**Background**

Lathe shops drill, tap and mill the end faces of turned parts in the same clamping, so that the work does not move to a second machine. Their turrets drive a coupling along the tool shank, but the cutter must turn at right angles to it. They need a 90-degree driven tool holder for BMT45 turrets. It is a premium accessory: accuracy and life come before price, but it must sell against established makers.

**Goals**

- Hold ER25 collets (DIN 6499), for tool shanks from 1 to 16 mm.
- Turn the cutter at coupling speed, up to 6,000 rpm.
- Carry 25 N m either way, 1,500 N of drilling thrust, and a 16 mm end mill at full torque, cutting 30 mm ahead of the nut.
- Bearing life (L10) of 5,000 hours, drilling at full torque and 1,500 rpm.
- Rotary play of 0.5 degrees at most, reset without pulling a bearing.
- A coolant jet that the setter can aim at cutter tips 35 mm or more ahead of the nut; bores of at least 2.5 mm.
- Seals renewed without spoiling bearings.

**Constraints**

- Turret: four M8 threads on a 58 mm square; shank 45 mm to a height of 40, at most 35 to 58 and 27 to 75; coupling slot for a tang 6 thick, 20 wide and 8 high, ending at 83; cross slots for keys 15 wide and 4.5 high.
- Coolant at up to 20 bar from one of two turret ports, 29 by 16.5 mm from centre, diagonally opposite; the turret blanks the other.
- At most 165 mm long, 85 wide and 105 out from the turret face; at most 6 kg.
- Constant coolant and chips.
- 1,000 a year. We have turning, milling, grinding and assembly, and suppliers for castings, forgings, heat treatment, plating, plastics, sheet metal and standard parts.

# The design

Distances "ahead" and "behind" run along the spindle from the point where the two axes cross.

**What the cuts ask**

1. **Design loads.** The brief asks for 25 N m and 1,500 N of thrust. A 16 mm end mill at 25 N m pushes sideways with 25 / 0.008 = 3,125 N, 126 mm ahead. That side force governs the spindle.

**Fitting a spindle between four bolts**

2. **Bolts beside the bore.** The 58 mm square puts the M8 bolts next to the spindle. Level with its axis, the recesses for their heads would break into its bore. The heads sit below it, so the bolts are 100 long and pass the bore in 9 mm holes. A 47 mm bearing seat level with a hole would leave 24.5 - 23.5 = 1 mm of wall. I start the seat 33 mm ahead, which leaves 2.3 mm at its corner.

3. **Taper rollers.** The front bearing carries about 3,125 x 163 / 77.4 = 6,580 N. A 25 x 47 angular ball bearing, rated near 14 kN, would last about 100 hours at 1,500 rpm. The 32005 roller bearing, near 27 kN, gives (27 / 6.58)^(10/3) = 110 million turns, or 1,200 hours. A 30203 sits at the rear. They stand back to back on housing shoulders, so the covers carry no thrust.

4. **Output gear behind the crossing.** On the front side, its 20 mm seat would see about 300 MPa from the side force, keyways left out. Behind, it sees about 104 on the same basis. The critical place is then the notch at the front bearing's shoulder: 3,125 x 78 / 1,537 mm³ = 159 MPa.

**Turning the corner with little play**

5. **Gears.** Spiral mitre gears of 19 teeth, module 2.5, keep the speed 1:1. Tooth force is 25 / 0.0202 = 1,240 N. I estimate root stress at 400 MPa and flank stress at 1,020, which calls for carburised 20MnCr5. Two keys drive the output gear: 25,000 / 10 / (1.5 x 12 x 1.66) = 84 MPa, counting one and a half keys.

6. **A separate shank sleeve.** A shank in one piece with the housing saves a joint, but the 48 mm output gear could not get in: the spindle bore narrows to 41 in front and 35 behind. With a sleeve, the gear drops through its seat and the 48.5 mm bore below. The sleeve also carries the complete input shaft, and a washer under its flange sets backlash from outside.

7. **Input gear cut on its shaft.** Only 6 mm lies between the gear's end face and the spindle, too little for a clamping nut. The hand of the spiral sends forward thrust, 1,240 / cos 35 x (tan 20 sin 45 + sin 35 cos 45) = 1,000 N, into a 30203 beside the gear. A 7903 steadies the far end. Three cone-point screws hold the sleeve against this thrust. At 4 and 2.5 N m they press with about 9 kN, some 6 kN of it against the thrust.

8. **Drive tang.** It is a separate hardened piece, because the bearings, nut and seal go on from that end. The 5 mm spring pin is good for 17.54 kN in double shear; torque asks 25,000 / 7 = 3,570 N.

9. **Twist on the turret.** Side force turns the holder with 3,125 x 0.126 = 394 N m. If four hardened keys take it all, each bears 2.9 kN, or about 66 MPa.

**Keeping coolant moving and out of the gears**

10. **A groove round the sleeve.** A straight drilling between the two inlets would run through the sleeve. A groove in the housing, sealed by an O-ring on each side, joins them instead. The lock screws lie outside the O-rings.

11. **Jet.** A 9 mm ball tilts 20 degrees. With a straight tube the jet would cross the spindle axis about 92 mm ahead of the nut. An 18-degree bend brings that to 29 mm.

12. **Spindle seal.** A splash flange and a gap of 0.3 x 2.5 mm protect an FKM lip seal. Lip speed is π x 0.030 x 100 = 9.4 m/s at 6,000 rpm.

**Making 1,000 a year**

- Housing: milled from a 42CrMo4 block, since a casting would still need nearly every face cut; stress relieved. Both bearing seats are ground in one holding, with the housing bolted to a plate at 35 N m.
- Sleeve: 42CrMo4, turned, shank induction hardened; pilots and bearing seats ground together.
- Spindle: 31CrMoV9, turned, milled, nitrided and ground. Nitriding needs no quench, so the nose thread stays true.
- Gears: turned, teeth milled on five axes, carburised, ground and lapped as a pair. The volume does not justify a bevel generator.
- Tang: 20MnCr5, drilled before carburising, then ground.
- Covers: C45, turned, drilled and blackened.
- Spacer and washer: C45, turned and ground to suit. Keys: C45, milled, hardened and ground.
- Nozzle: gland, nipple, ball and tip turned from bar; tube threaded, then bent.
- Bought: bearings, lock nuts, collet nut, seals, O-rings, gear keys, shim, pin, screws, sealing ring, grease plug and bolt caps.

**Assembly**

1. Push both spindle cups into the housing. Lower the output gear through the sleeve seat.
2. Put the front cover with its seal on the spindle, then press on the front cone and add spacer and keys.
3. Feed the spindle through the gear from the front and screw the cover down.
4. Add shim, rear cone and lock nut. The shim places the gear; the ground spacer sets the preload. Close the rear cover.
5. Build input shaft, bearings, nut, seal, tang and pin into the sleeve.
6. Twist the sleeve into mesh, grind the washer to the right backlash, and tighten the lock screws.
7. Grease; fit keys, nipple, ball with tube, gland, tip, collet nut and bolts.

**Check against the brief**

- Turret fit: met; shank, tang, keys, holes and ports follow the given sizes.
- ER25, shanks to 16: met; the bore behind the taper is 16.5.
- Coupling speed: met, 1:1. 6,000 rpm: to be tested for heat.
- Torque, thrust and side load: to be tested. The 0.5 mm root at the spindle shoulder is the tight place: I estimate a fatigue safety of 1.25 where DIN 743 asks 1.2. That is too close for an estimate: work it out in full before release, and if it falls short, thicken the journal, which takes another front bearing and seal. The cutter may give way by 0.24 mm; the buyer must say if that is accurate enough.
- Run-out at the taper: not shown; bearing, seat and taper tolerances must be added up.
- 5,000 hours drilling: to be tested; the lowest estimate is 6,900 forward, at the input roller bearing.
- Play: to be tested; backlash set to at most 0.10 mm gives 0.10 / 20.2 = 0.28 degrees, plus any play in the keys. Resetting pulls no bearing.
- Jet: met, from 29 mm ahead of the nut; smallest bore 3 mm. Tightness at 20 bar: to be tested.
- Constant coolant and chips: to be tested in a long run, with the grease then checked for water.
- Seals renewed: to be tested. The front cone must come off first; the cover's inner wall pushes on its ring.
- Size: met, 150 long (limit 165), 75 wide (85), 94.5 out (105).
- Mass: met, 5.4 kg of 6.
- Price: not costed; compare with established makers before release.

**Trade-offs still open**

- Constant milling at full side force shortens bearing life to about 1,200 hours in front and an estimated 680 behind. How long users mill like this is still to be asked.
- Long running in reverse at full torque wears the upper input bearing first, at an estimated 1,400 hours. If the buyer also drills that way, this misses the 5,000 and needs a stronger bearing there; no answer yet.
- Bolt force pulls the bearing seats out of round by up to an estimated 0.017 mm. Grinding them bolted down cancels most of it, but only if users also tighten to 35 N m. The housing must be marked with that torque, which isn't in the model yet.

design.py (build123d, millimetres) builds the pieces and their assembly, and ends with product, the parts list, where each made piece names the folder of its shop programs. Its other words: bodies: what moves as one, the first standing still; joins: how the copies of a body hold; joints: a tree, each at 0 in the pose drawn; holds_by: the pair that keeps a setting, or hand, or load; stops: copies that meet at the end of a range; couples: gears, screws, belts and cables; order: each copy with the way it comes from, and how far; show: about six seconds of the product at work; stands: false if it is held, hung or bolted down; mounted: what a wall, door or bench holds; comes_out: pulls right out; along: threaded on before the wire is fixed; hosted: borne by the machine named in part_of; part_of: the larger machine; yearly: how many are made in a year; spec: the ratings, loads, sizes and flows of such a product; fills: oil, gas, sand, potting or vacuum in a vessel, not drawn. Part 1 of 2:

FILE: design.py
"""BMT45 90-degree driven tool holder: ER25 spindle, 1:1 spiral bevel gears, 25 N m, 6000 rpm."""
from math import acos, asin, atan, cos, hypot, log, pi, radians, sin, tan

from build123d import *


# Housing, sleeve, shafts and gears have their origin where the two axes cross; most others on their seating face.
# Round pieces are listed as contours of (diameter, z) or (diameter, z, chamfer), rising along z.
TIGHT, PUSH, SLIDE = 0.015, 0.01, 0.03  # on the shaft: over size (k6) in pressed bearings, under size at gear, sleeve and tang, and at the spigot

# Housing, with the BMT45 mounting face
LENGTH, WIDTH, FACE, BELOW = 83, 75, 60, 34.5
END, SIDE = LENGTH / 2, WIDTH / 2
CORNER, EDGE, BEVEL_W, BEVEL_ANGLE = 6, 0.5, 14, 30
BEVEL_H = BEVEL_W * tan(radians(BEVEL_ANGLE))
NOSE, NOSE_D, NOSE_CHAMFER = 51, 82, 1
BOLT_SQUARE, BOLT_HOLE, BOLT_RECESS, BOLT_SEAT, BOLT_L = 58, 9, 14, -26, 100
CORE, DRILL_POINT = {4: 3.3, 5: 4.2, 6: 5}, 70  # tap drills, and half their point angle

# BMT45 locating keys, h6 across
KEY_W, KEY_L, KEY_PROUD, KEY_SUNK, KEY_CORNER = 15, 10.5, 4.5, 7.5, 0.8
KEY_SCREW, KEY_HOLE, KEY_RECESS, KEY_RECESS_DEPTH = 6.5, 5.5, 9, 5.2
KEY_ENDS = {0: END, 90: SIDE, 180: END, 270: SIDE}  # angle: outer end
KEY_TAP, KEY_DRILL = 7, 9

# ISO 355 taper roller bearings: bore, outside, width, cone's width, cup's width; ISO 15 ball bearing
B32005, B30203, B7903 = (25, 47, 15, 15, 11.5), (17, 40, 13.25, 12, 11), (17, 30, 7)
FRONT_SEAL, INPUT_SEAL = (30, 40, 5), (15, 30, 7)  # form AS of DIN 3760

# Spiral mitre gears, crowned along and up the flank
MODULE, TEETH, TOOTH_FACE, ADDENDUM, DEDENDUM, BACKLASH, CROWN = 2.5, 19, 10, 2.1, 2.6, 0.08, 0.012
PITCH_CONE, SPIRAL, PRESSURE = radians(45), radians(35), radians(20)
GEAR_D, GEAR_FRONT, HUB, HUB_D = 48, 18.25, 26, 30  # the rims are turned down to pass through the sleeve's seat
HEEL = MODULE * TEETH / 2 / sin(PITCH_CONE)
TOE, MID_FACE = HEEL - TOOTH_FACE, HEEL - TOOTH_FACE / 2
TIP_CONE, ROOT_CONE = PITCH_CONE + atan(ADDENDUM / HEEL), PITCH_CONE - atan(DEDENDUM / HEEL)

# Spindle stack, along x: the cups stand back to back on shoulders, the front one ahead of the bolt holes
FRONT_SHOULDER, FRONT_ABUTMENT, REAR_SHOULDER, ABUTMENT, LEAD_IN = 33, 41, -30.25, 35, 0.5
CHAMBER, CHAMBER_FRONT = [(45, -27), (47.5, -25.75), (49.5, -24.5)], 5  # (diameter, rear end), stepped to clear the bolt holes
SPINDLE_SHOULDER, REAR_BACK = FRONT_SHOULDER + B32005[2], REAR_SHOULDER - B30203[2]
SHOULDER_ROOT = 0.5  # radius at the spindle's shoulder, within the front cone's corner of 0.6
SHIM = (17, 24, 1)  # DIN 988; a pack, picked to put the output gear at its mounting distance
GEAR_BORE, SPINDLE_D, OUTPUT_BACK = 20, 24.5, -REAR_BACK - B30203[3] - SHIM[2]
GEAR_KEY, GEAR_KEYS, KEY_IN_SHAFT, KEY_IN_HUB = (12, 6, 4), (0, 180), 2.5, 1.6  # DIN 6885-3, form B
GEAR_SEAT, OUTPUT_KEY = 0.5 - OUTPUT_BACK, -(GEAR_FRONT + OUTPUT_BACK) / 2
SPACER_D, SPACER_L = 26, 5  # ground to suit, so that the tight lock nut preloads the cones by 0 to 0.01
SPACER_END = SPACER_L - GEAR_FRONT

# Input stack, along z: the gear is cut on its shaft, and the lock nut sets both bearings to a light preload
INPUT_SHOULDER, UPPER_SHOULDER, SHAFT_TOP = 27.5, 92, 130.5
LOWER_SHOULDER, UPPER_TOP = INPUT_SHOULDER + B30203[2], UPPER_SHOULDER + B7903[2]
SHAFT_BOSS, JOURNAL, SHAFT_D, TANG_BORE, SLEEVE_HOLE, CENTRE_DEPTH = 24, B30203[0] + TIGHT, 16.6, 14, 25, 2.5

# BMT45 shank (h6) and tang
SHANK_D, SHANK_TOP, STEP_D, STEP_TOP = 45, FACE + 40, 35, FACE + 58
SHANK_GROOVE, DIRT_GROOVE = (41.6, FACE + 24.5, FACE + 27.5), (44.4, FACE + 32, FACE + 33)  # grooves are (root diameter, from, to)
FLANGE_D, FLANGE_RECESS, FLANGE, FLANGE_TOP = 53, 53.5, FACE - 3.5, FACE - 0.5  # only the ground face meets the turret
WASHER_T = 1.5  # under the flange, ground to suit: it sets the backlash from outside
COLLAR_D, COLLAR, TANG_TIP, TANG_T, TANG_H, TANG_W = 27, STEP_TOP + 0.5, FACE + 83, 6, 8, 20
COLLAR_H, COLLAR_LEAD, TANG_LEAD, LEAD_SLOPE, TANG_EDGE, TANG_ROOT = TANG_TIP - TANG_H - COLLAR, 2, 4, tan(radians(30)), 0.8, 0.5
PIN_D, PIN_L, PIN = 5, 24, FACE + 64
SEAT_FLOOR, SEAT_HOLE, LOWER_PILOT, UPPER_PILOT, PILOT_STEP = 4, GEAR_D + 0.5, 49, 50, 43.5
GALLERY, GALLERY_LEAD = (63, 33, 37), 0.8  # a groove round the sleeve, which both inlets open into
GALLERY_GROOVES = [(46.7, 29, 31), (46.7, 39, 41)]

# DIN 6499 ER25 nose and nut; collets are sold separately
MOUTH, MOUTH_D, TAPER = 85.5, 25, 8
TOOL_BORE, TOOL_FLOOR = 16.5, 50  # room for shanks to 16
TAPER_END = MOUTH - (MOUTH_D - TOOL_BORE) / 2 / tan(radians(TAPER))
NUT_FACE, NUT_D, NUT_L, NUT_FRONT, NUT_BEVEL, NUT_MOUTH, NUT_ROOM = 96, 42, 21, 33, 3.5, 22, 26.5
NUT_SLOTS, NUT_SLOT_W, NUT_SLOT_START, NUT_SLOT_FLOOR = 6, 5.5, 6, 18.5
NUT_BACK, NUT_STROKE, NUT_SEAT_L = NUT_FACE - NUT_L, 5, 3  # the stroke closes a collet by its full 1 mm
LIP_D, LIP_OFFSET, LIP_T, LIP_START = 26, 1.5, 1.5, MOUTH + NUT_STROKE - NUT_BACK  # draws the collet out by its groove
LIP = (LIP_START, LIP_START + LIP_T)
LIP_BORE = LIP_D - 2 * LIP_OFFSET
NECK, NECK_D, SPLASH, SPLASH_D = 55.5, 50, 59.5, 54
NOTCHES, NOTCH_D, NOTCH_W, NOTCH_AT, NOTCH_FLOOR, NOSE_SHOULDER = 4, 46, 5, 21.5, 65, NUT_BACK - NUT_STROKE

# Covers
COVER_D, COVER_W, COVER_H, COVER_T = 73, 70, 65, 7
COVER_SPIGOT, SEAL_FLOOR, COVER_BORE = 2.5, -1, 31  # the wall behind the seal pushes the cone off at an overhaul
SHROUD, SHROUD_D, DRAIN_W = SEAL_FLOOR + FRONT_SEAL[2], NECK_D + 0.6, 3  # gap seal over the spindle's neck, drained below
FRONT_SCREWS, FRONT_HOLE, FRONT_RECESS, FRONT_RECESS_DEPTH, FRONT_TAP, FRONT_DRILL = (31.5, 4, 45), 4.5, 7.5, 4, 8.5, 10.5
CAP_END, CAP_D, CAP_T, CAP_BOSS, CAP_ROUND = 54, 62, 3, 40, 2.5
CAP_H = CAP_END - END
CAP_MOUTH, CAP_BORE, CAP_WALL = 37, 32, 1.5
REAR_SCREWS, REAR_HOLE, REAR_TAP, REAR_DRILL = (26, 6, 0), 5.5, 6.5, 8  # circles are (radius, count, first angle)
CORD, RING_RECESS, FRONT_RING, REAR_RING = 1.5, 1.2, 51, 44  # O-rings of covers and gallery

# Coolant and grease port; the inlet recesses grip their O-rings
INLET_X, INLET_Y, INLET_D, INLET_RECESS, INLET_RECESS_DEPTH, INLET_DEPTH = 29, 16.5, 7, 11.2, 1.6, FACE - GALLERY[1]
COOLANT_Z = FACE - 15
PORT_D, PORT_DEPTH, PORT_TAP = 7, END - INLET_X - 1, 8
GREASE_X, GREASE_Z, GREASE_TAP, GREASE_DRILL = 13, 14, 11, 21

# Cone-point screws lock the sleeve, above the coolant's O-rings and clear of the bearing seats
LOCK_X, LOCK_Z, FRONT_LOCK_Y = 10, FACE - 12, -7
LOCK_L, LOCK_DRILL, SIDE_DIMPLE, FRONT_DIMPLE, DIMPLE_D, DIMPLE_PILOT = 16, 19.5, 19.5, 21.5, 12, 2.5
DRAW = 0.5  # the dimples lie this much above the screws, whose points draw the flange down

# Nozzle: the gland clamps the ball on the cone of a nipple, metal to metal
GLAND_AF, GLAND_CORNERS, GLAND_H, GLAND_MOUTH, GLAND_CONE = 14, 16.2, 8, 8, 20
SEALING_RING = (8.2, 11.5, 1)  # DIN 7603
SEAT_X, SEAT_AF, SEAT_CORNERS, SEAT_HEX, SEAT_MOUTH, SEAT_BORE, SEAT_CONE = END + SEALING_RING[2], 13, 15.1, 4.5, 8.4, 4, 30
BALL_D, BALL_FLAT, SOCKET_D, AIM = 9, 3, 9.1, 20
BALL_BACK, BALL_HOLE, BALL_GRIP = 3.6, 6.05, 5  # the sphere covers the seat at full tilt
BALL_IN_GLAND = GLAND_H + GLAND_MOUTH / 2 / tan(radians(GLAND_CONE)) - BALL_D / 2 / sin(radians(GLAND_CONE))
BALL_X = NOSE + BALL_IN_GLAND
SEAT_L = BALL_X - SEAT_X - BALL_D / 2 / sin(radians(SEAT_CONE)) + SEAT_MOUTH / 2 / tan(radians(SEAT_CONE))
TUBE_D, TUBE_BORE, TUBE_PITCH, TUBE_THREAD = 6, 3, 0.75, 7.5
TUBE_ROOT, TUBE_RADIUS, TUBE_BEND, TUBE_OUT, TUBE_ROLL = 12, 20, 18, 14, 25
TIP_D, TIP_L, KNURLS, KNURL_DEPTH = 8.5, 10, 20, 0.3
TUBE_CORE, TIP_GRIP, TIP_TAP, TIP_DRILL = TUBE_D - TUBE_PITCH, 6, 7.2, 8.5

# Threads: (diameter, pitch, from, to) along the piece's z
SHAFT_THREAD, TAIL_THREAD = (17, 1, UPPER_TOP + 1, UPPER_TOP + 9.5), (15, 1, REAR_BACK - 8, REAR_BACK - 0.5)
NOSE_THREAD, NUT_THREAD = (32, 1.5, NOSE_SHOULDER + 2.5, MOUTH), (32, 1.5, 0, LIP_START - 2.5)
NUT_RELIEF = (32.4, NUT_THREAD[3], LIP_START)
PORT_THREAD, SEAT_THREAD, GLAND_THREAD = (8, 1, -7.5, -2.5), (12, 1, SEAT_HEX + 1.5, SEAT_L), (12, 1, 0, 4.2)

TANG_TURN, NOTCH_TURN, NUT_TURN, GLAND_TURN = 45, 15, 45, 30


def on_cone(distance, angle):
    """(diameter, z) of a gear's cone of that angle, where it meets the end cone at this distance from the apex."""
    slant = distance / cos(angle - PITCH_CONE)
    return 2 * slant * sin(angle), slant * cos(angle)


def cone_length(large, small, half_angle):
    return (large - small) / 2 / tan(radians(half_angle))


# Housing bores: rear seat, gear chamber and front seat; two pilots, gallery and flange recess
SPINDLE_BORE = [(REAR_RING, -END), (REAR_RING, RING_RECESS - END), (B30203[1], RING_RECESS - END, LEAD_IN), (B30203[1], REAR_SHOULDER),
                (ABUTMENT, REAR_SHOULDER), (ABUTMENT, CHAMBER[0][1]), (FRONT_ABUTMENT, CHAMBER[0][1]), (FRONT_ABUTMENT, FRONT_SHOULDER),
                (B32005[1], FRONT_SHOULDER), (B32005[1], NOSE - RING_RECESS, LEAD_IN), (FRONT_RING, NOSE - RING_RECESS), (FRONT_RING, NOSE)]
SLEEVE_BORE = [(SEAT_HOLE, SEAT_FLOOR), (SEAT_HOLE, HUB), (LOWER_PILOT, HUB), (LOWER_PILOT, PILOT_STEP - 1.5), (UPPER_PILOT, PILOT_STEP),
               (UPPER_PILOT, FLANGE - WASHER_T, 0.2), (FLANGE_RECESS, FLANGE - WASHER_T), (FLANGE_RECESS, FACE)]
GALLERY_ROOM = [(LOWER_PILOT, GALLERY[1] - GALLERY_LEAD), (LOWER_PILOT + 1, GALLERY[1]), (GALLERY[0], GALLERY[1]),
                (GALLERY[0], GALLERY[2]), (LOWER_PILOT + 1, GALLERY[2]), (LOWER_PILOT, GALLERY[2] + GALLERY_LEAD)]
# Shank sleeve: pilots, flange, shank and step; inside, a bearing seat at each end
SLEEVE_OUT = [(LOWER_PILOT - PUSH, INPUT_SHOULDER, 0.4), (LOWER_PILOT - PUSH, PILOT_STEP), (UPPER_PILOT - PUSH, PILOT_STEP + 1),
              (UPPER_PILOT - PUSH, FLANGE), (FLANGE_D, FLANGE), (FLANGE_D, FLANGE_TOP, 0.3), (SHANK_D, FLANGE_TOP), (SHANK_D, SHANK_TOP, 2),
              (STEP_D, SHANK_TOP), (STEP_D, STEP_TOP, 0.5)]
SLEEVE_IN = [(B30203[1], INPUT_SHOULDER, LEAD_IN), (B30203[1], LOWER_SHOULDER), (ABUTMENT, LOWER_SHOULDER), (ABUTMENT, LOWER_SHOULDER + 2.5),
             (SLEEVE_HOLE, LOWER_SHOULDER + 2.5), (SLEEVE_HOLE, UPPER_SHOULDER), (B7903[1], UPPER_SHOULDER),
             (B7903[1], STEP_TOP - 1), (B7903[1] + 0.6, STEP_TOP)]
# Gear blanks: face cone, rim and back cone; the front is dished
TOE_CONE, BACK_CONE = TOE / cos(PITCH_CONE), HEEL / cos(PITCH_CONE)  # where they meet the axis
GEAR_RIM = [on_cone(TOE, TIP_CONE), (GEAR_D, GEAR_D / 2 / tan(TIP_CONE)), (GEAR_D, BACK_CONE - GEAR_D / 2), (2 * (BACK_CONE - HUB), HUB)]
GEAR_DISH = [GEAR_RIM[0], (2 * (TOE_CONE - GEAR_FRONT), GEAR_FRONT)]
OUTPUT_GEAR_OUT = [*GEAR_RIM, (HUB_D, HUB, 1), (HUB_D, OUTPUT_BACK, 1.5)]
OUTPUT_GEAR_IN = [*GEAR_DISH, (GEAR_BORE, GEAR_FRONT, 0.3), (GEAR_BORE, OUTPUT_BACK, 0.3)]
# Input shaft: gear, two journals, thread, seal track and the tang's seat, each no larger than the one before
SHAFT_OUT = [*GEAR_RIM, (SHAFT_BOSS, HUB, 0.5), (SHAFT_BOSS, INPUT_SHOULDER), (JOURNAL, INPUT_SHOULDER), (JOURNAL, LOWER_SHOULDER - 1),
             (SHAFT_D, LOWER_SHOULDER), (SHAFT_D, UPPER_SHOULDER - 1), (JOURNAL, UPPER_SHOULDER), (JOURNAL, UPPER_TOP),
             (SHAFT_THREAD[0], SHAFT_THREAD[2]), (SHAFT_THREAD[0], SHAFT_THREAD[3]), (INPUT_SEAL[0], SHAFT_THREAD[3] + 1),
             (INPUT_SEAL[0], STEP_TOP), (TANG_BORE - PUSH, STEP_TOP + 1.2), (TANG_BORE - PUSH, SHAFT_TOP, 0.8)]
SHAFT_IN = [*GEAR_DISH, (2 * CENTRE_DEPTH * tan(radians(30)), GEAR_FRONT), (0, GEAR_FRONT + CENTRE_DEPTH)]
SHAFT_RELIEF = (15.6, UPPER_TOP - 0.5, SHAFT_THREAD[2])
# The tang bottoms on the shaft's end, and is turned by hand until the pin holes meet
TANG_OUT = [(COLLAR_D, 0, 0.5), (COLLAR_D, COLLAR_H - COLLAR_LEAD), (COLLAR_D - 2 * COLLAR_LEAD * LEAD_SLOPE, COLLAR_H), (TANG_W, COLLAR_H),
            (TANG_W, COLLAR_H + TANG_H - TANG_LEAD), (TANG_W - 2 * TANG_LEAD * LEAD_SLOPE, COLLAR_H + TANG_H)]
TANG_IN = [(TANG_BORE, 0, 1), (TANG_BORE, SHAFT_TOP - COLLAR)]
# Spindle: tail, rear journal, gear seat, front journal, seal track, neck, splash flange, notched step and ER25 nose
SPINDLE_OUT = [(TAIL_THREAD[0], TAIL_THREAD[2], 0.8), (TAIL_THREAD[0], REAR_BACK + 1), (B30203[0], REAR_BACK + 1, 0.3), (B30203[0], GEAR_SEAT),
               (GEAR_BORE - PUSH, GEAR_SEAT, 0.3), (GEAR_BORE - PUSH, SPACER_END), (SPINDLE_D, SPACER_END, 0.2), (SPINDLE_D, FRONT_SHOULDER - 1),
               (B32005[0] + TIGHT, FRONT_SHOULDER), (B32005[0] + TIGHT, SPINDLE_SHOULDER),
               (FRONT_SEAL[0] - 1, SPINDLE_SHOULDER), (FRONT_SEAL[0], SPINDLE_SHOULDER + 1.5), (FRONT_SEAL[0], NECK),
               (NECK_D, NECK, 0.3), (NECK_D, SPLASH), (SPLASH_D, SPLASH, 0.3), (SPLASH_D, NOTCH_FLOOR, 1),
               (NOTCH_D, NOTCH_FLOOR), (NOTCH_D, NOSE_SHOULDER, 1.5), (NOSE_THREAD[0], NOSE_SHOULDER), (NOSE_THREAD[0], MOUTH, 1)]
SPINDLE_IN = [(0, TOOL_FLOOR - cone_length(TOOL_BORE, 0, DRILL_POINT)), (TOOL_BORE, TOOL_FLOOR), (TOOL_BORE, TAPER_END), (MOUTH_D, MOUTH)]
SPINDLE_GROOVES = [(13.6, TAIL_THREAD[3], REAR_BACK + 1), (29.8, NOSE_SHOULDER, NOSE_THREAD[2])]
# Fitting rings: bore, outside, thickness
SPACER, WASHER = (GEAR_BORE + 0.2, SPACER_D, SPACER_L), (UPPER_PILOT + 0.2, FLANGE_D + 0.2, WASHER_T)
# Collet nut: thread, lip, room for the collet's head and 30-degree seat
NUT_OUT = [(NUT_D, 0, 0.5), (NUT_D, NUT_L - NUT_BEVEL), (NUT_FRONT, NUT_L)]
NUT_SEAT = [(NUT_MOUTH + 2 * NUT_SEAT_L * tan(radians(30)), NUT_L - NUT_SEAT_L), (NUT_MOUTH, NUT_L)]
NUT_IN = [(NUT_THREAD[0], 0), (NUT_THREAD[0], NUT_THREAD[3]), (NUT_RELIEF[0], NUT_THREAD[3]), (NUT_RELIEF[0], LIP[0]),
          (LIP_BORE, LIP[0]), (LIP_BORE, LIP[1]), (NUT_ROOM, LIP[1]), (NUT_ROOM, NUT_L - NUT_SEAT_L), *NUT_SEAT]
# Front cover, with seal seat and shroud; rear cover, hollow over the lock nut
COVER_OUT = [(B32005[1] - SLIDE, -COVER_SPIGOT, 0.3), (B32005[1] - SLIDE, 0), (COVER_D, 0, 0.3), (COVER_D, COVER_T, 0.5)]
COVER_IN = [(COVER_BORE, -COVER_SPIGOT), (COVER_BORE, SEAL_FLOOR), (FRONT_SEAL[1], SEAL_FLOOR), (FRONT_SEAL[1], SHROUD, LEAD_IN),
            (SHROUD_D, SHROUD), (SHROUD_D, COVER_T)]
CAP_OUT = [(CAP_D, 0, 0.3), (CAP_D, CAP_T, 0.3), (CAP_BOSS, CAP_T), (CAP_BOSS, CAP_H)]
CAP_IN = [(CAP_MOUTH, 0), (CAP_MOUTH, CAP_T - CAP_WALL), (CAP_BORE, CAP_T - CAP_WALL), (CAP_BORE, CAP_H - CAP_WALL)]
# Nozzle: the ball lies between the cones of gland and seat
GLAND_RELIEF = (GLAND_THREAD[0], GLAND_THREAD[3], GLAND_THREAD[3] + 1.5)
GLAND_OUT = [(GLAND_CORNERS, 0), (GLAND_CORNERS, GLAND_H, 1.3)]
GLAND_IN = [(GLAND_THREAD[0], 0), (GLAND_THREAD[0], GLAND_RELIEF[2]), (SOCKET_D, GLAND_RELIEF[2]),
            (SOCKET_D, GLAND_H - cone_length(SOCKET_D, GLAND_MOUTH, GLAND_CONE)), (GLAND_MOUTH, GLAND_H)]
SEAT_OUT = [(PORT_THREAD[0], PORT_THREAD[2], 0.6), (PORT_THREAD[0], 0), (SEAT_CORNERS, 0, 1.1), (SEAT_CORNERS, SEAT_HEX, 1.1),
            (SEAT_THREAD[0], SEAT_HEX), (SEAT_THREAD[0], SEAT_L, 0.6)]
SEAT_GROOVES = [(6.7, PORT_THREAD[3], -SEALING_RING[2]), (10.7, SEAT_HEX, SEAT_THREAD[2])]
SEAT_IN = [(SEAT_BORE, PORT_THREAD[2]), (SEAT_BORE, SEAT_L - cone_length(SEAT_MOUTH, SEAT_BORE, SEAT_CONE)), (SEAT_MOUTH, SEAT_L)]
TIP_OUT = [(TIP_D, 0, 0.5), (TIP_D, TIP_L, 0.5)]
TIP_IN = [(TUBE_D, 0), (TUBE_D, TIP_TAP), (TUBE_CORE, TIP_TAP), (TUBE_CORE, TIP_DRILL),
          (TUBE_BORE, TIP_DRILL + cone_length(TUBE_CORE, TUBE_BORE, DRILL_POINT)), (TUBE_BORE, TIP_L)]

FORWARD = Plane((0, 0, 0), x_dir=(0, 0, 1), z_dir=(1, 0, 0))
BACKWARD = Plane((0, 0, 0), x_dir=(0, 0, 1), z_dir=(-1, 0, 0))
ON_BASE = (Align.CENTER, Align.CENTER, Align.MIN)
SIDE_LOCKS = [Pos(x, -SIDE_DIMPLE, LOCK_Z) * Plane.XZ.location for x in (-LOCK_X, LOCK_X)]
FRONT_LOCK = Pos(FRONT_DIMPLE, FRONT_LOCK_Y, COOLANT_Z) * FORWARD.location
KEYWAYS = [Rot(0, 0, angle) * Pos(GEAR_BORE / 2 - KEY_IN_SHAFT, 0, OUTPUT_KEY) * FORWARD.location for angle in GEAR_KEYS]  # their floors


def chamfered(contour, inside=False):
    """The contour with its chamfers written out as points."""
    across = 10 if inside else -10
    row = [(contour[0][0] + across, contour[0][1]), *contour, (contour[-1][0] + across, contour[-1][1])]
    points = []
    for before, (d, z, *size), after in zip(row, row[1:], row[2:]):
        for other in (before, after) if size else ():
            share = size[0] / hypot((other[0] - d) / 2, other[1] - z)
            points.append((d + (other[0] - d) * share, z + (other[1] - z) * share))
        if not size:
            points.append((d, z))
    return points


def turned(outside, inside=(), grooves=()):
    """A round body: its outer contour, less its bore and its outer grooves."""
    with BuildPart() as body:
        with BuildSketch(Plane.XZ):
            for contour, mode in ((outside, Mode.ADD), (inside, Mode.SUBTRACT)):
                if contour:
                    points = [(d / 2, z) for d, z in chamfered(contour, contour is inside) if d]
                    Polygon((0, contour[0][1]), *points, (0, contour[-1][1]), align=None, mode=mode)
            for root, start, end in grooves:
                with Locations((root / 2, start)):
                    Rectangle(root, end - start, align=Align.MIN, mode=Mode.SUBTRACT)
        revolve(axis=Axis.Z)
    return body.part


def drilled(d, depth, thread=None, thread_depth=0):
    """The room of a drilled hole with its point, and of its thread, from z = 0 down."""
    tapped = [(d, -thread_depth), (thread, -thread_depth)] if thread else []
    return turned([(0, -depth - cone_length(d, 0, DRILL_POINT)), (d, -depth), *tapped, (thread or d, 0)])


def flat_ring(bore, outside, thick):
    return turned([(outside, 0), (outside, thick)], [(bore, 0), (bore, thick)])


def from_hexagon(body, across):
    with BuildPart() as piece:
        add(body)
        with BuildSketch():
            RegularPolygon(across / 2, 6, major_radius=False)
        extrude(amount=across, both=True, mode=Mode.INTERSECT)
    return piece.part


def make_housing():
    with BuildPart() as housing:
        with BuildSketch(Plane.YZ):
            half = [(SIDE - BEVEL_W, -BELOW), (SIDE, BEVEL_H - BELOW), (SIDE, FACE)]
            Polygon(*half, *[(-y, z) for y, z in reversed(half)], align=None)
        extrude(amount=END, both=True)
        with BuildSketch(Plane.YZ.offset(END)):  # nose
            Circle(NOSE_D / 2)
            Rectangle(WIDTH, 2 * BELOW, mode=Mode.INTERSECT)
        extrude(amount=NOSE - END)
        chamfer(housing.faces().sort_by(Axis.X)[-1].edges(), NOSE_CHAMFER)
        with BuildSketch(Plane.XY.offset(BELOW)):  # corner cuts
            with GridLocations(LENGTH, WIDTH, 2, 2):
                RegularPolygon(CORNER, 4)
        extrude(amount=FACE - BELOW, mode=Mode.SUBTRACT)
        chamfer(housing.faces().sort_by(Axis.Z)[-1].edges(), EDGE)

        add(FORWARD * turned(SPINDLE_BORE), mode=Mode.SUBTRACT)
        for d, rear in CHAMBER:
            add(FORWARD * turned([(d, rear), (d, CHAMBER_FRONT)]), mode=Mode.SUBTRACT)
        add(turned(SLEEVE_BORE), mode=Mode.SUBTRACT)
        add(turned(GALLERY_ROOM), mode=Mode.SUBTRACT)
        with Locations(Plane((0, 0, -BELOW), z_dir=(0, 0, -1))), GridLocations(BOLT_SQUARE, BOLT_SQUARE, 2, 2):
            CounterBoreHole(BOLT_HOLE / 2, BOLT_RECESS / 2, BELOW + BOLT_SEAT)
        with Locations(FORWARD.offset(NOSE)), PolarLocations(*FRONT_SCREWS):
            add(drilled(CORE[4], FRONT_DRILL, 4, FRONT_TAP), mode=Mode.SUBTRACT)
        with Locations(BACKWARD.offset(END)), PolarLocations(*REAR_SCREWS):
            add(drilled(CORE[5], REAR_DRILL, 5, REAR_TAP), mode=Mode.SUBTRACT)

        with BuildSketch(Plane.XY.offset(FACE)):  # key slots; they run under the flange, where two levers lift the sleeve out
            Rectangle(LENGTH, KEY_W)
            Rectangle(KEY_W, WIDTH)
        extrude(amount=-KEY_SUNK, mode=Mode.SUBTRACT)
        with Locations(*[Rot(0, 0, angle) * Pos(end - KEY_SCREW, 0, FACE - KEY_SUNK) for angle, end in KEY_ENDS.items()]):
            add(drilled(CORE[5], KEY_DRILL, 5, KEY_TAP), mode=Mode.SUBTRACT)

        with Locations((INLET_X, -INLET_Y, FACE), (-INLET_X, INLET_Y, FACE)):  # coolant inlets
            add(drilled(INLET_D, INLET_DEPTH), mode=Mode.SUBTRACT)
            Hole(INLET_RECESS / 2, INLET_RECESS_DEPTH)
        with Locations(Pos(END, -INLET_Y, COOLANT_Z) * FORWARD.location):  # nozzle port, into the front inlet
            add(drilled(PORT_D, PORT_DEPTH, PORT_THREAD[0], PORT_TAP), mode=Mode.SUBTRACT)
        with Locations(Pos(END, FRONT_LOCK_Y, COOLANT_Z) * FORWARD.location):  # M5 lock screw
            Hole(2.5, LOCK_DRILL)
        with Locations(Plane.XZ.offset(SIDE)):
            with Locations((-LOCK_X, LOCK_Z), (LOCK_X, LOCK_Z)):  # M6 lock screws
                Hole(3, LOCK_DRILL)
            with Locations((GREASE_X, GREASE_Z)):
                add(drilled(CORE[6], GREASE_DRILL, 6, GREASE_TAP), mode=Mode.SUBTRACT)
    return housing.part


def make_locating_key():
    """Origin: the middle of its outer end, on the slot's floor."""
    with BuildPart() as key:
        with BuildSketch() as plan:
            Rectangle(KEY_L, KEY_W, align=(Align.MAX, Align.CENTER))
            chamfer(plan.vertices().group_by(Axis.X)[0], KEY_CORNER)
        extrude(amount=KEY_SUNK + KEY_PROUD)
        with Locations((-KEY_SCREW, 0)):
            Hole(KEY_HOLE / 2)
        with BuildSketch(Plane.XY.offset(KEY_SUNK + KEY_PROUD)):  # the head's recess opens toward the shank
            SlotCenterPoint((-KEY_L, 0), (-KEY_SCREW, 0), KEY_RECESS)
        extrude(amount=-KEY_RECESS_DEPTH, mode=Mode.SUBTRACT)
    return key.part


def make_shank_sleeve():
    with BuildPart() as sleeve:
        add(turned(SLEEVE_OUT, SLEEVE_IN, [*GALLERY_GROOVES, SHANK_GROOVE, DIRT_GROOVE]))
        with Locations((0, 0, DRAW)), Locations(*SIDE_LOCKS, FRONT_LOCK):
            add(turned([(DIMPLE_PILOT, 0), (DIMPLE_PILOT, DIMPLE_PILOT / 2), (DIMPLE_D, DIMPLE_D / 2)]), mode=Mode.SUBTRACT)
    return sleeve.part


def make_fitting_washer():
    return flat_ring(*WASHER)


def make_drive_tang():
    with BuildPart() as tang:
        add(turned(TANG_OUT, TANG_IN))
        with BuildSketch(Plane.XZ):  # flanks, round at the root
            with Locations((0, COLLAR_H + TANG_H)), GridLocations(TANG_T + TANG_W, 0, 2, 1):
                RectangleRounded(TANG_W, 2 * TANG_H, TANG_ROOT)
        extrude(amount=TANG_W, both=True, mode=Mode.SUBTRACT)
        with BuildSketch(Plane.XZ):  # lead-in along both top edges
            with Locations((-TANG_T / 2, COLLAR_H + TANG_H), (TANG_T / 2, COLLAR_H + TANG_H)):
                RegularPolygon(TANG_EDGE, 4)
        extrude(amount=TANG_W, both=True, mode=Mode.SUBTRACT)
        with Locations(Pos(0, 0, PIN - COLLAR) * FORWARD.location):
            Hole(PIN_D / 2)
    return tang.part


def flank_point(z, cone, side, hand):
    """A point of a tooth gap's flank at height z: a crowned spherical involute, wound on a spiral of constant angle."""
    distance, radius = z / cos(cone), z * tan(cone)
    base = asin(sin(PITCH_CONE) * cos(atan(tan(PRESSURE) / cos(SPIRAL))))
    involute = [acos(cos(a) / cos(base)) / sin(base) - acos(tan(base) / tan(a)) for a in (cone, PITCH_CONE)]
    along, up = 2 * (distance - MID_FACE) / TOOTH_FACE, (cone - PITCH_CONE) / (TIP_CONE - PITCH_CONE)
    half_gap = (pi + BACKLASH / MODULE) / (2 * TEETH) + involute[0] - involute[1] + CROWN * (along**2 + up**2 / 2) / radius
    angle = hand * tan(SPIRAL) / sin(PITCH_CONE) * log(distance / MID_FACE) + side * half_gap
    return radius * cos(angle), radius * sin(angle)


def bevel_gear(blank, hand, first_gap):
    first, last = on_cone(TOE, TIP_CONE)[1] - 0.5, on_cone(HEEL, ROOT_CONE)[1] + 0.5
    cones = [ROOT_CONE + (TIP_CONE - ROOT_CONE) * share for share in (0.11, 0.3, 0.55, 0.8, 1.15)]
    with BuildPart() as gap:
        for z in [first + (last - first) * k / 5 for k in range(6)]:
            left, right = ([flank_point(z, cone, side, hand) for cone in cones] for side in (1, -1))
            with BuildSketch(Plane.XY.offset(z)):
                with BuildLine():
                    Spline(*right)
                    Line(right[-1], left[-1])
                    Spline(*reversed(left))
                    Spline(left[0], flank_point(z, ROOT_CONE, 0, hand), right[0])  # round root
                make_face()
        loft()
    with BuildPart() as gear:
        add(blank)
        with PolarLocations(0, TEETH, first_gap):
            add(gap.part, mode=Mode.SUBTRACT)
    return gear.part


def make_input_shaft():
    """The hand is such that forward cutting thrusts the gear into the roller bearing."""
    with BuildPart() as shaft:
        add(bevel_gear(turned(SHAFT_OUT, SHAFT_IN, [SHAFT_RELIEF]), 1, 180 - TANG_TURN))
        with Locations(Pos(0, 0, PIN) * FORWARD.location):
            Hole(PIN_D / 2)
    return shaft.part


def make_output_gear():
    with BuildPart() as gear:
        add(bevel_gear(turned(OUTPUT_GEAR_OUT, OUTPUT_GEAR_IN), -1, 180 / TEETH))
        Box(GEAR_BORE + 2 * KEY_IN_HUB, GEAR_KEY[1], OUTPUT_BACK, align=ON_BASE, mode=Mode.SUBTRACT)
    return gear.part


def make_spindle():
    with BuildPart() as spindle:
        add(turned(SPINDLE_OUT, SPINDLE_IN, SPINDLE_GROOVES))
        fillet(spindle.edges().filter_by(GeomType.CIRCLE).sort_by_distance((B32005[0] / 2, 0, SPINDLE_SHOULDER))[0], SHOULDER_ROOT)
        with BuildSketch(*KEYWAYS):
            SlotCenterToCenter(*GEAR_KEY[:2])
        extrude(amount=GEAR_KEY[2], mode=Mode.SUBTRACT)
        with BuildSketch(Plane.XY.offset(NOTCH_FLOOR)):  # for a hook spanner
            with PolarLocations(NOTCH_AT - NOTCH_W / 2, NOTCHES, NOTCH_TURN):
                SlotOverall(3 * NOTCH_W, NOTCH_W, align=(Align.MIN, Align.CENTER))
        extrude(amount=NOSE_SHOULDER - NOTCH_FLOOR, mode=Mode.SUBTRACT)
    return spindle.part


def make_spacer():
    return flat_ring(*SPACER)


def make_front_cover():
    with BuildPart() as cover:
        add(turned(COVER_OUT, COVER_IN))
        Box(COVER_H, COVER_W, COVER_D, mode=Mode.INTERSECT)
        with Locations((0, 0, COVER_T)), PolarLocations(*FRONT_SCREWS):
            CounterBoreHole(FRONT_HOLE / 2, FRONT_RECESS / 2, FRONT_RECESS_DEPTH)
        with Locations((0, 0, SHROUD)):  # drain
            Box(COVER_H, DRAIN_W, COVER_T, align=(Align.MAX, Align.CENTER, Align.MIN), mode=Mode.SUBTRACT)
    return cover.part


def make_rear_cover():
    with BuildPart() as cover:
        add(turned(CAP_OUT, CAP_IN))
        fillet(cover.edges().sort_by(Axis.Z)[-1], CAP_ROUND)
        with PolarLocations(*REAR_SCREWS):
            Hole(REAR_HOLE / 2)
    return cover.part


def make_nozzle_gland():
    return from_hexagon(turned(GLAND_OUT, GLAND_IN), GLAND_AF)


def make_ball_seat():
    return from_hexagon(turned(SEAT_OUT, SEAT_IN, SEAT_GROOVES), SEAT_AF)


def make_nozzle_ball():
    with BuildPart() as ball:
        Sphere(BALL_D / 2)
        with Locations((0, 0, -BALL_BACK)):
            Cylinder(BALL_D, BALL_BACK + BALL_FLAT, align=ON_BASE, mode=Mode.INTERSECT)
        with Locations((0, 0, BALL_FLAT)):
            CounterBoreHole(TUBE_BORE / 2, BALL_HOLE / 2, BALL_GRIP)
    return ball.part


def tube_path():
    with BuildLine(Plane.XZ) as path:
        Line((0, 0), (0, TUBE_ROOT))
        bend = CenterArc((-TUBE_RADIUS, TUBE_ROOT), TUBE_RADIUS, 0, TUBE_BEND)
        PolarLine(bend @ 1, TUBE_OUT, direction=bend % 1)
    return path.wire()


def make_nozzle_tube():
    with BuildPart() as tube:
        with BuildSketch():
            Circle(TUBE_D / 2)
            Circle(TUBE_BORE / 2, mode=Mode.SUBTRACT)
        sweep(path=tube_path())
    return tube.part


def make_nozzle_tip():
    with BuildPart() as tip:
        add(turned(TIP_OUT, TIP_IN))
        with BuildSketch(), PolarLocations(TIP_D / 2, KNURLS):  # straight knurl
            RegularPolygon(KNURL_DEPTH, 4)
        extrude(amount=TIP_L, mode=Mode.SUBTRACT)
    return tip.part


# Bought parts
def make_collet_nut():
    with BuildPart() as nut:
        add(turned(NUT_OUT, NUT_IN))
        with Locations((LIP_OFFSET, 0)):
            Hole(LIP_D / 2, LIP[1])
        for k in range(NUT_SLOTS):
            with BuildSketch(FORWARD.rotated((0, 0, 360 * k / NUT_SLOTS)).offset(NUT_SLOT_FLOOR)), Locations((NUT_SLOT_START, 0)):
                SlotOverall(NUT_L, NUT_SLOT_W, align=(Align.MIN, Align.CENTER))
        extrude(amount=NUT_SLOT_W, mode=Mode.SUBTRACT)
    return nut.part


def socket_screw(contour, key, depth):
    with BuildPart() as screw:
        add(turned(contour))
        with BuildSketch(Plane.XY.offset(contour[-1][1])):
            RegularPolygon(key / 2, 6, major_radius=False)
        extrude(amount=-depth, mode=Mode.SUBTRACT)
    return screw.part


def make_cap_screw(d, length):
    head, key = {4: (7, 3), 5: (8.5, 4), 8: (13, 6)}[d]
    return socket_screw([(d, -length, 0.5), (d, 0), (head, 0), (head, d, d / 10)], key, 0.55 * d)


def make_button_screw():
    return socket_screw([(5, -8, 0.6), (5, 0), (9.5, 0), (9.5, 0.4), (8.6, 1.1), (6.5, 2.1), (3.8, 2.75)], 3, 1.6)


def make_set_screw(d, length):
    return socket_screw([(d, -length, min(0.6, 0.12 * d)), (d, 0)], d / 2, 0.39 * length)


def make_cone_screw(d):
    """Origin: the apex of its point."""
    return socket_screw([(d / 4, d / 8), (d, d / 2), (d, d / 8 + LOCK_L)], d / 2, 0.6 * d)


def make_bolt_cap():
    reach = BOLT_SEAT + BOLT_L - FACE
    with BuildPart() as cap:
        Cylinder(5.25, reach + 2.5, align=ON_BASE)
        fillet(cap.edges().sort_by(Axis.Z)[-1], 4)
        Hole(3.9, reach)
    return cap.part


def make_o_ring(bore, cord):
    with BuildPart() as ring:
        Torus((bore + cord) / 2, cord / 2)
    return ring.part


def make_angular_bearing(bore, outside, width, ball, balls, corner):
    """Outer ring, and inner ring with balls and cage; the outer ring's thick face lies on z = 0."""
    mean = (bore + outside) / 2
    with BuildPart() as outer:
        add(turned([(outside, 0, corner), (outside, width, corner)],
                   [(mean + 0.4 * ball, 0), (mean + 0.4 * ball, width / 2), (mean + 0.94 * ball, width / 2), (mean + 0.94 * ball, width)]))
        with Locations((0, 0, width / 2)):
            Torus(mean / 2, 0.52 * ball, mode=Mode.SUBTRACT)
    with BuildPart() as inner:
        add(turned([(mean - 0.6 * ball, 0), (mean - 0.6 * ball, width)], [(bore, 0, corner), (bore, width, corner)]))
        with BuildSketch(Plane.XZ), Locations((mean / 2, width / 2)):
            Rectangle(0.24 * ball, 0.86 * width)
        revolve(axis=Axis.Z)
        with Locations((0, 0, width / 2)), PolarLocations(mean / 2, balls):
            Sphere(ball / 2)
    return outer.part, inner.part


def make_taper_bearing(bore, outside, width, cone_w, cup_w, roller, rollers, lean, corner):
    """Cup, and cone with rollers and cage; the cup's back lies on z = 0."""
    mean, low, high = (bore + outside) / 2, width - 0.87 * cone_w, width - 0.19 * cone_w
    middle, taper = (low + high) / 2, roller / mean * sin(radians(lean))
    apex = middle - cone_length(mean, 0, lean)

    def track(side, z, more):
        return 2 * (z - apex) * tan(radians(lean) + side * taper) + more, z

    cup = turned([(outside, 0, corner), (outside, cup_w)], [track(1, 0, 0.08), track(1, cup_w, 0.08)])
    small, large = track(-1, low, 0.25 * roller), track(-1, high, 0.7 * roller)
    with BuildPart() as cone:
        add(turned([(small[0], width - cone_w), small, track(-1, low, 0.1), track(-1, high, 0.1), large, (large[0], width)],
                   [(bore, width - cone_w, 0.3), (bore, width, corner)]))
        add(turned(*[[track(0, z, share * roller) for z in (low - 1, high + 0.8)] for share in (0.4, 0.16)]))
        with PolarLocations(mean / 2, rollers), Locations(Pos(0, 0, middle) * Rot(0, lean, 0)):
            Cone(roller / 2 - taper * (middle - low), roller / 2 + taper * (middle - low), high - low)
    return cup, cone.part


def make_shaft_seal(bore, outside, width):
    """The air side lies on z = 0."""
    case = [(0.93, 0), (1, 0.1), (1, 0.9), (0.93, 1), (0.76, 1), (0.72, 0.95), (0.72, 0.28)]
    lip = [(0.3, 0.28), (0.25, 0.42), (0.4, 0.6), (0.36, 0.88), (0.23, 0.95), (0, 0.72), (0.205, 0.28), (0, 0.1), (0, 0.04), (0.22, 0)]
    with BuildPart() as seal:
        with BuildSketch(Plane.XZ):
            Polygon(*[((bore + a * (outside - bore)) / 2, b * width) for a, b in case],
                    *[(bore / 2 + a * width, b * width) for a, b in lip], align=None)
        revolve(axis=Axis.Z)
    return seal.part


def make_spindle_lock_nut():
    with BuildPart() as nut:
        add(turned([(25, 0, 2), (25, 8)], [(15, 0), (15, 8)]))
        with PolarLocations(12.5, 3, 60):
            Box(4, 3, 16, mode=Mode.SUBTRACT)
        with PolarLocations(12.5, 3), Locations(Pos(0, 0, 4.6) * FORWARD.location):  # its locking screws
            CounterBoreHole(1, 2, 1, 2)
    return nut.part


def make_input_lock_nut():
    with BuildPart() as nut:
        add(turned([(28, 0, 2.5), (28, 6), (24, 6), (24, 8.7, 0.8)], [(17, 0), (17, 8.7)]))
        with PolarLocations(14, 4):  # for a lug socket
            Box(3.6, 4, 16, mode=Mode.SUBTRACT)
    return nut.part


def make_gear_key():
    with BuildPart() as key:
        Box(*GEAR_KEY, align=ON_BASE)
        chamfer(key.edges().filter_by(Axis.X), 0.3)
    return key.part


def make_spring_pin():
    with BuildPart() as pin:
        add(turned([(PIN_D, -PIN_L, 0.5), (PIN_D, 0, 0.5)], [(3, -PIN_L), (3, 0)]))
        Box(0.6, PIN_D, 2 * PIN_L, align=(Align.CENTER, Align.MAX, Align.CENTER), mode=Mode.SUBTRACT)
    return pin.part


# Places
CROSS = Pos(0, 0, BELOW) * Rot(0, 0, -90)  # the housing's x, along the spindle, points to -y
FLIP = Rot(180, 0, 0)


def ahead(x, y=0, z=0):
    return CROSS * Pos(x, y, z) * FORWARD.location


def astern(x, y=0, z=0):
    return CROSS * Pos(x, y, z) * BACKWARD.location


def upright(z):
    return CROSS * Pos(0, 0, z) * Rot(0, 0, TANG_TURN)


def in_side(x, y, z):
    return CROSS * Pos(x, -y, z) * Plane.XZ.location


def in_groove(groove):
    return upright((groove[1] + groove[2]) / 2)

KEY_PLACES = [CROSS * Rot(0, 0, angle) * Pos(end, 0, FACE - KEY_SUNK) for angle, end in KEY_ENDS.items()]
BOLT_PLACES = [CROSS * place for place in GridLocations(BOLT_SQUARE, BOLT_SQUARE, 2, 2)]
TUBE_PLACE = ahead(BALL_X + BALL_FLAT - BALL_GRIP, -INLET_Y, COOLANT_Z) * Rot(0, 0, TUBE_ROLL)
TIP_PLACE = TUBE_PLACE * Pos(-TUBE_RADIUS, 0, TUBE_ROOT) * Rot(0, -TUBE_BEND, 0) * Pos(TUBE_RADIUS, 0, TUBE_OUT - TIP_GRIP)

if __name__ == "__main__":
    front_outer, front_inner = make_taper_bearing(*B32005, 5.2, 19, 14, 0.6)
    small_outer, small_inner = make_taper_bearing(*B30203, 5.4, 14, 11, 1)
    upper_outer, upper_inner = make_angular_bearing(*B7903, 3.97, 14, 0.3)
    assembly = Compound(children=[
        CROSS * make_housing(),  # Housing-1
        *[place * make_locating_key() for place in KEY_PLACES],  # Locating key
        *[place * Pos(-KEY_SCREW, 0, KEY_SUNK + KEY_PROUD - KEY_RECESS_DEPTH) * make_cap_screw(5, 12) for place in KEY_PLACES],  # Key screw
        *[place * Pos(0, 0, BOLT_SEAT) * FLIP * make_cap_screw(8, BOLT_L) for place in BOLT_PLACES],  # Mounting bolt
        *[place * Pos(0, 0, FACE) * make_bolt_cap() for place in BOLT_PLACES],  # Bolt cap
        *[CROSS * Pos(s * INLET_X, -s * INLET_Y, FACE - INLET_RECESS_DEPTH + 1) * make_o_ring(7.5, 2) for s in (1, -1)],  # Inlet O-ring
        *[CROSS * place * Pos(0, 0, DRAW) * make_cone_screw(6) for place in SIDE_LOCKS],  # Sleeve lock screw
        CROSS * FRONT_LOCK * Pos(0, 0, DRAW) * make_cone_screw(5),  # Front lock screw-1
        in_side(GREASE_X, SIDE - 2, GREASE_Z) * make_set_screw(6, 6),  # Grease plug-1

        CROSS * make_shank_sleeve(),  # Shank sleeve-1
        upright(FLANGE - WASHER_T) * make_fitting_washer(),  # Fitting washer-1
        in_groove(SHANK_GROOVE) * make_o_ring(41.5, 2),  # Shank O-ring-1
        *[in_groove(groove) * make_o_ring(46.5, CORD) for groove in GALLERY_GROOVES],  # Gallery O-ring
        upright(0) * make_input_shaft(),  # Input shaft-1
        upright(LOWER_SHOULDER) * FLIP * small_outer,  # Input bearing outer-1
        upright(LOWER_SHOULDER) * FLIP * small_inner,  # Input bearing inner-1
        upright(UPPER_SHOULDER) * upper_outer,  # Upper bearing outer-1
        upright(UPPER_SHOULDER) * upper_inner,  # Upper bearing inner-1
        upright(UPPER_TOP) * make_input_lock_nut(),  # Input lock nut-1
        upright(STEP_TOP) * FLIP * make_shaft_seal(*INPUT_SEAL),  # Input seal-1
        upright(COLLAR) * make_drive_tang(),  # Drive tang-1
        upright(PIN) * FORWARD.offset(PIN_L / 2).location * make_spring_pin(),  # Tang pin-1

        ahead(0) * make_spindle(),  # Spindle-1
        ahead(FRONT_SHOULDER) * front_outer,  # Front bearing outer-1
        ahead(FRONT_SHOULDER) * front_inner,  # Front bearing inner-1
        ahead(-GEAR_FRONT) * make_spacer(),  # Spacer-1
        *[ahead(0) * place * make_gear_key() for place in KEYWAYS],  # Gear key
        astern(0) * make_output_gear(),  # Output gear-1
        astern(-OUTPUT_BACK) * flat_ring(SHIM[0] + 0.06, *SHIM[1:]),  # Gear shim-1
        astern(REAR_SHOULDER) * small_outer,  # Rear bearing outer-1
        astern(REAR_SHOULDER) * small_inner,  # Rear bearing inner-1
        astern(REAR_BACK) * make_spindle_lock_nut(),  # Spindle lock nut-1
        ahead(NUT_BACK) * Rot(0, 0, NUT_TURN) * make_collet_nut(),  # Collet nut-1
        ahead(NOSE) * make_front_cover(),  # Front cover-1
        ahead(NOSE + SEAL_FLOOR) * make_shaft_seal(*FRONT_SEAL),  # Front seal-1
        ahead(NOSE - RING_RECESS / 2) * make_o_ring(FRONT_RING - 2 * CORD, CORD),  # Front cover O-ring-1
        *[ahead(NOSE + COVER_T - FRONT_RECESS_DEPTH) * place * make_cap_screw(4, 10) for place in PolarLocations(*FRONT_SCREWS)],  # Front cover screw
        astern(-END) * make_rear_cover(),  # Rear cover-1
        astern(RING_RECESS / 2 - END) * make_o_ring(REAR_RING - 2 * CORD, CORD),  # Rear cover O-ring-1
        *[astern(-END - CAP_T) * place * make_button_screw() for place in PolarLocations(*REAR_SCREWS)],  # Rear cover screw

        ahead(END, -INLET_Y, COOLANT_Z) * flat_ring(*SEALING_RING),  # Sealing ring-1
        ahead(SEAT_X, -INLET_Y, COOLANT_Z) * make_ball_seat(),  # Ball seat-1
        ahead(BALL_X, -INLET_Y, COOLANT_Z) * make_nozzle_ball(),  # Nozzle ball-1
        ahead(NOSE, -INLET_Y, COOLANT_Z) * Rot(0, 0, GLAND_TURN) * make_nozzle_gland(),  # Nozzle gland-1
        TUBE_PLACE * make_nozzle_tube(),  # Nozzle tube-1
        TIP_PLACE * make_nozzle_tip(),  # Nozzle tip-1
    ])


def thread(male, d, pitch, start, end, place=Location()):
    start, end = (list((place * Pos(0, 0, z)).position) for z in (start, end))
    return {"male": male, "d": d, "pitch": pitch, "from": start, "to": end}


def point(x, y=0, z=0):
    return list(ahead(x, y, z).position)


def made(folder, material, finish, *threads):
    return {"folder": folder, "material": material, "finish": finish, "threads": list(threads)}


def bought(name, material, finish, grams, **more):
    return {"bought": name, "material": material, "finish": finish, "grams": grams, **more}


def o_ring(size):
    return {"bought": f"ORING {size}", "material": "rubber FKM", "finish": "#35c2ae rubber"}


def copies(name, count):
    return [f"{name}-{k + 1}" for k in range(count)]


def put(way, travel, *names, **more):
    return {"put": list(names), "from": list(way), "travel": travel, **more}


UP, DOWN, FRONT, REAR, LEFT = (0, 0, 1), (0, 0, -1), (0, -1, 0), (0, 1, 0), (-1, 0, 0)
ACROSS = upright(0).x_axis.direction
ALLOY, CASE, C45, BLACK = "alloy steel 42CrMo4", "case-hardening steel 20MnCr5", "steel C45", "blackened steel"
NITRIDING = "nitriding steel 31CrMoV9"  # a carburised nose would need a thread grinder; a nitrided one stays true
BEARING_STEEL = "bearing steel 100Cr6"
NAME_32005 = "taper roller bearing 32005, 25 x 47 x 15, P5"
NAME_30203 = "taper roller bearing 30203, 17 x 40 x 13.25, P5"
NAME_7903 = "angular contact bearing 7903, 17 x 30 x 7, 25 deg, P5"
MESH_LEAD = round(2 * pi * MID_FACE * tan(PITCH_CONE) / tan(SPIRAL))
CUTTER = point(NUT_FACE + 30)  # a 16 mm end mill, which takes the full torque
NUT_RANGE = [360 * travel / NOSE_THREAD[1] for travel in (-NUT_STROKE, MOUTH - NUT_BACK)]
JET = list((TIP_PLACE * Pos(0, 0, TIP_L - 1)).position)

product = {
    "name": "BMT45 90-degree driven tool holder",
    "yearly": 1000,
    "pieces": {
        "Housing": made("housing", ALLOY, "#8e4c4a oxide"),
        "Locating key": made("locating_key", C45, "ground steel"),
        "Shank sleeve": made("shank_sleeve", ALLOY, BLACK),
        "Fitting washer": made("fitting_washer", C45, "ground steel"),
        "Input shaft": made("input_shaft", CASE, "ground steel", thread(True, *SHAFT_THREAD)),
        "Drive tang": made("drive_tang", CASE, BLACK),
        "Output gear": made("output_gear", CASE, "steel"),
        "Spindle": made("spindle", NITRIDING, "ground steel", thread(True, *NOSE_THREAD), thread(True, *TAIL_THREAD)),
        "Spacer": made("spacer", C45, "ground steel"),
        "Front cover": made("front_cover", C45, BLACK),
        "Rear cover": made("rear_cover", C45, BLACK),
        "Nozzle gland": made("nozzle_gland", "stainless steel 303", "stainless steel", thread(False, *GLAND_THREAD)),
        "Ball seat": made("ball_seat", "brass C360", "nickel", thread(True, *PORT_THREAD), thread(True, *SEAT_THREAD)),
        "Nozzle ball": made("nozzle_ball", "brass C360", "chrome"),
        "Nozzle tube": made("nozzle_tube", "stainless steel 304", "stainless steel",
                            thread(True, TUBE_D, TUBE_PITCH, TIP_GRIP - TUBE_THREAD, TIP_GRIP, TUBE_PLACE.inverse() * TIP_PLACE)),
        "Nozzle tip": made("nozzle_tip", "brass C360", "brass", thread(False, TUBE_D, TUBE_PITCH, 0, TIP_TAP)),
        "Collet nut": bought("clamping nut ER25 UM, DIN 6499, M32 x 1.5, hardened, ground and balanced", CASE, BLACK, 100,
                             threads=[thread(False, *NUT_THREAD)]),
        "Front bearing outer": bought(NAME_32005, BEARING_STEEL, "ground steel", 36),
        "Front bearing inner": bought(NAME_32005, BEARING_STEEL, "ground steel", 74),
        "Rear bearing outer": bought(NAME_30203, BEARING_STEEL, "ground steel", 25),
        "Rear bearing inner": bought(NAME_30203, BEARING_STEEL, "ground steel", 50),
        "Input bearing outer": bought(NAME_30203, BEARING_STEEL, "ground steel", 25),
        "Input bearing inner": bought(NAME_30203, BEARING_STEEL, "ground steel", 50),
        "Upper bearing outer": bought(NAME_7903, BEARING_STEEL, "ground steel", 8),
        "Upper bearing inner": bought(NAME_7903, BEARING_STEEL, "ground steel", 10),
        "Front seal": bought("rotary shaft seal 30 x 40 x 5, type AS, FKM", "rubber FKM", "brown rubber", 7),  # sprung lip toward the coolant
        "Input seal": bought("rotary shaft seal 15 x 30 x 7, type AS, FKM", "rubber FKM", "black rubber", 8),  # pressed flush with the sleeve's end
        "Spindle lock nut": bought("precision lock nut M15 x 1, 25 x 8, radial screws", ALLOY, BLACK, 19, threads=[thread(False, 15, 1, 0, 8)]),
        "Input lock nut": bought("self-locking slotted nut GUK M17 x 1, 28 x 8.7", C45, "zinc steel", 19, threads=[thread(False, 17, 1, 0, 8.7)]),
        "Gear key": bought("square-ended parallel key DIN6885-3 B 6 x 4 x 12, steel C45", C45, "bright steel", 2.24),
        "Gear shim": bought("shim ring 17 x 24 x 1, steel, DIN 988", "steel strip, cold rolled", "steel", 1.77),
        "Sealing ring": bought("flat sealing ring DIN 7603 8 x 11.5 x 1, copper, for M8", "copper, annealed", "copper", 0.45),
        "Tang pin": bought("slotted spring pin ISO 8752 5 x 24, heavy duty, 17.54 kN", "spring steel", BLACK, 2.19),
        "Bolt cap": bought("vinyl thread protector cap 8 x 14", "soft PVC", "black plastic", 0.8, flexible=True),  # comes off before mounting
        "Mounting bolt": {"bought": "ISO4762 M8x100", "finish": BLACK, "hosted": True},  # 35 N m, as when the bearing seats were ground
        "Key screw": {"bought": "ISO4762 M5x12", "finish": BLACK},
        "Front cover screw": {"bought": "ISO4762 M4x10", "finish": BLACK},
        "Rear cover screw": {"bought": "ISO7380 M5x8", "finish": BLACK},
        "Sleeve lock screw": bought("cone-point set screw ISO 4027 M6 x 16", ALLOY, BLACK, 2.5, threads=[thread(True, 6, 1, 3, 16.75)]),  # 4 N m
        "Front lock screw": bought("cone-point set screw ISO 4027 M5 x 16", ALLOY, BLACK, 1.8, threads=[thread(True, 5, 0.8, 2.5, 16.6)]),  # 2.5 N m
        "Grease plug": {"bought": "ISO4026 M6x6", "finish": BLACK},
        "Shank O-ring": o_ring("41.5x2"),
        "Inlet O-ring": o_ring("7.5x2"),
        "Gallery O-ring": o_ring("46.5x1.5"),
        "Front cover O-ring": o_ring("48x1.5"),
        "Rear cover O-ring": o_ring("41x1.5"),
    },
    "bodies": {
        "housing": ["Housing-1"],
        "input": ["Input shaft-1", "Input bearing inner-1", "Upper bearing inner-1", "Input lock nut-1", "Drive tang-1", "Tang pin-1"],
        "spindle": ["Spindle-1", "Front bearing inner-1", "Spacer-1", *copies("Gear key", 2), "Output gear-1", "Gear shim-1",
                    "Rear bearing inner-1", "Spindle lock nut-1"],
        "nut": ["Collet nut-1"],
        "nozzle": ["Nozzle ball-1", "Nozzle tube-1", "Nozzle tip-1"],
    },
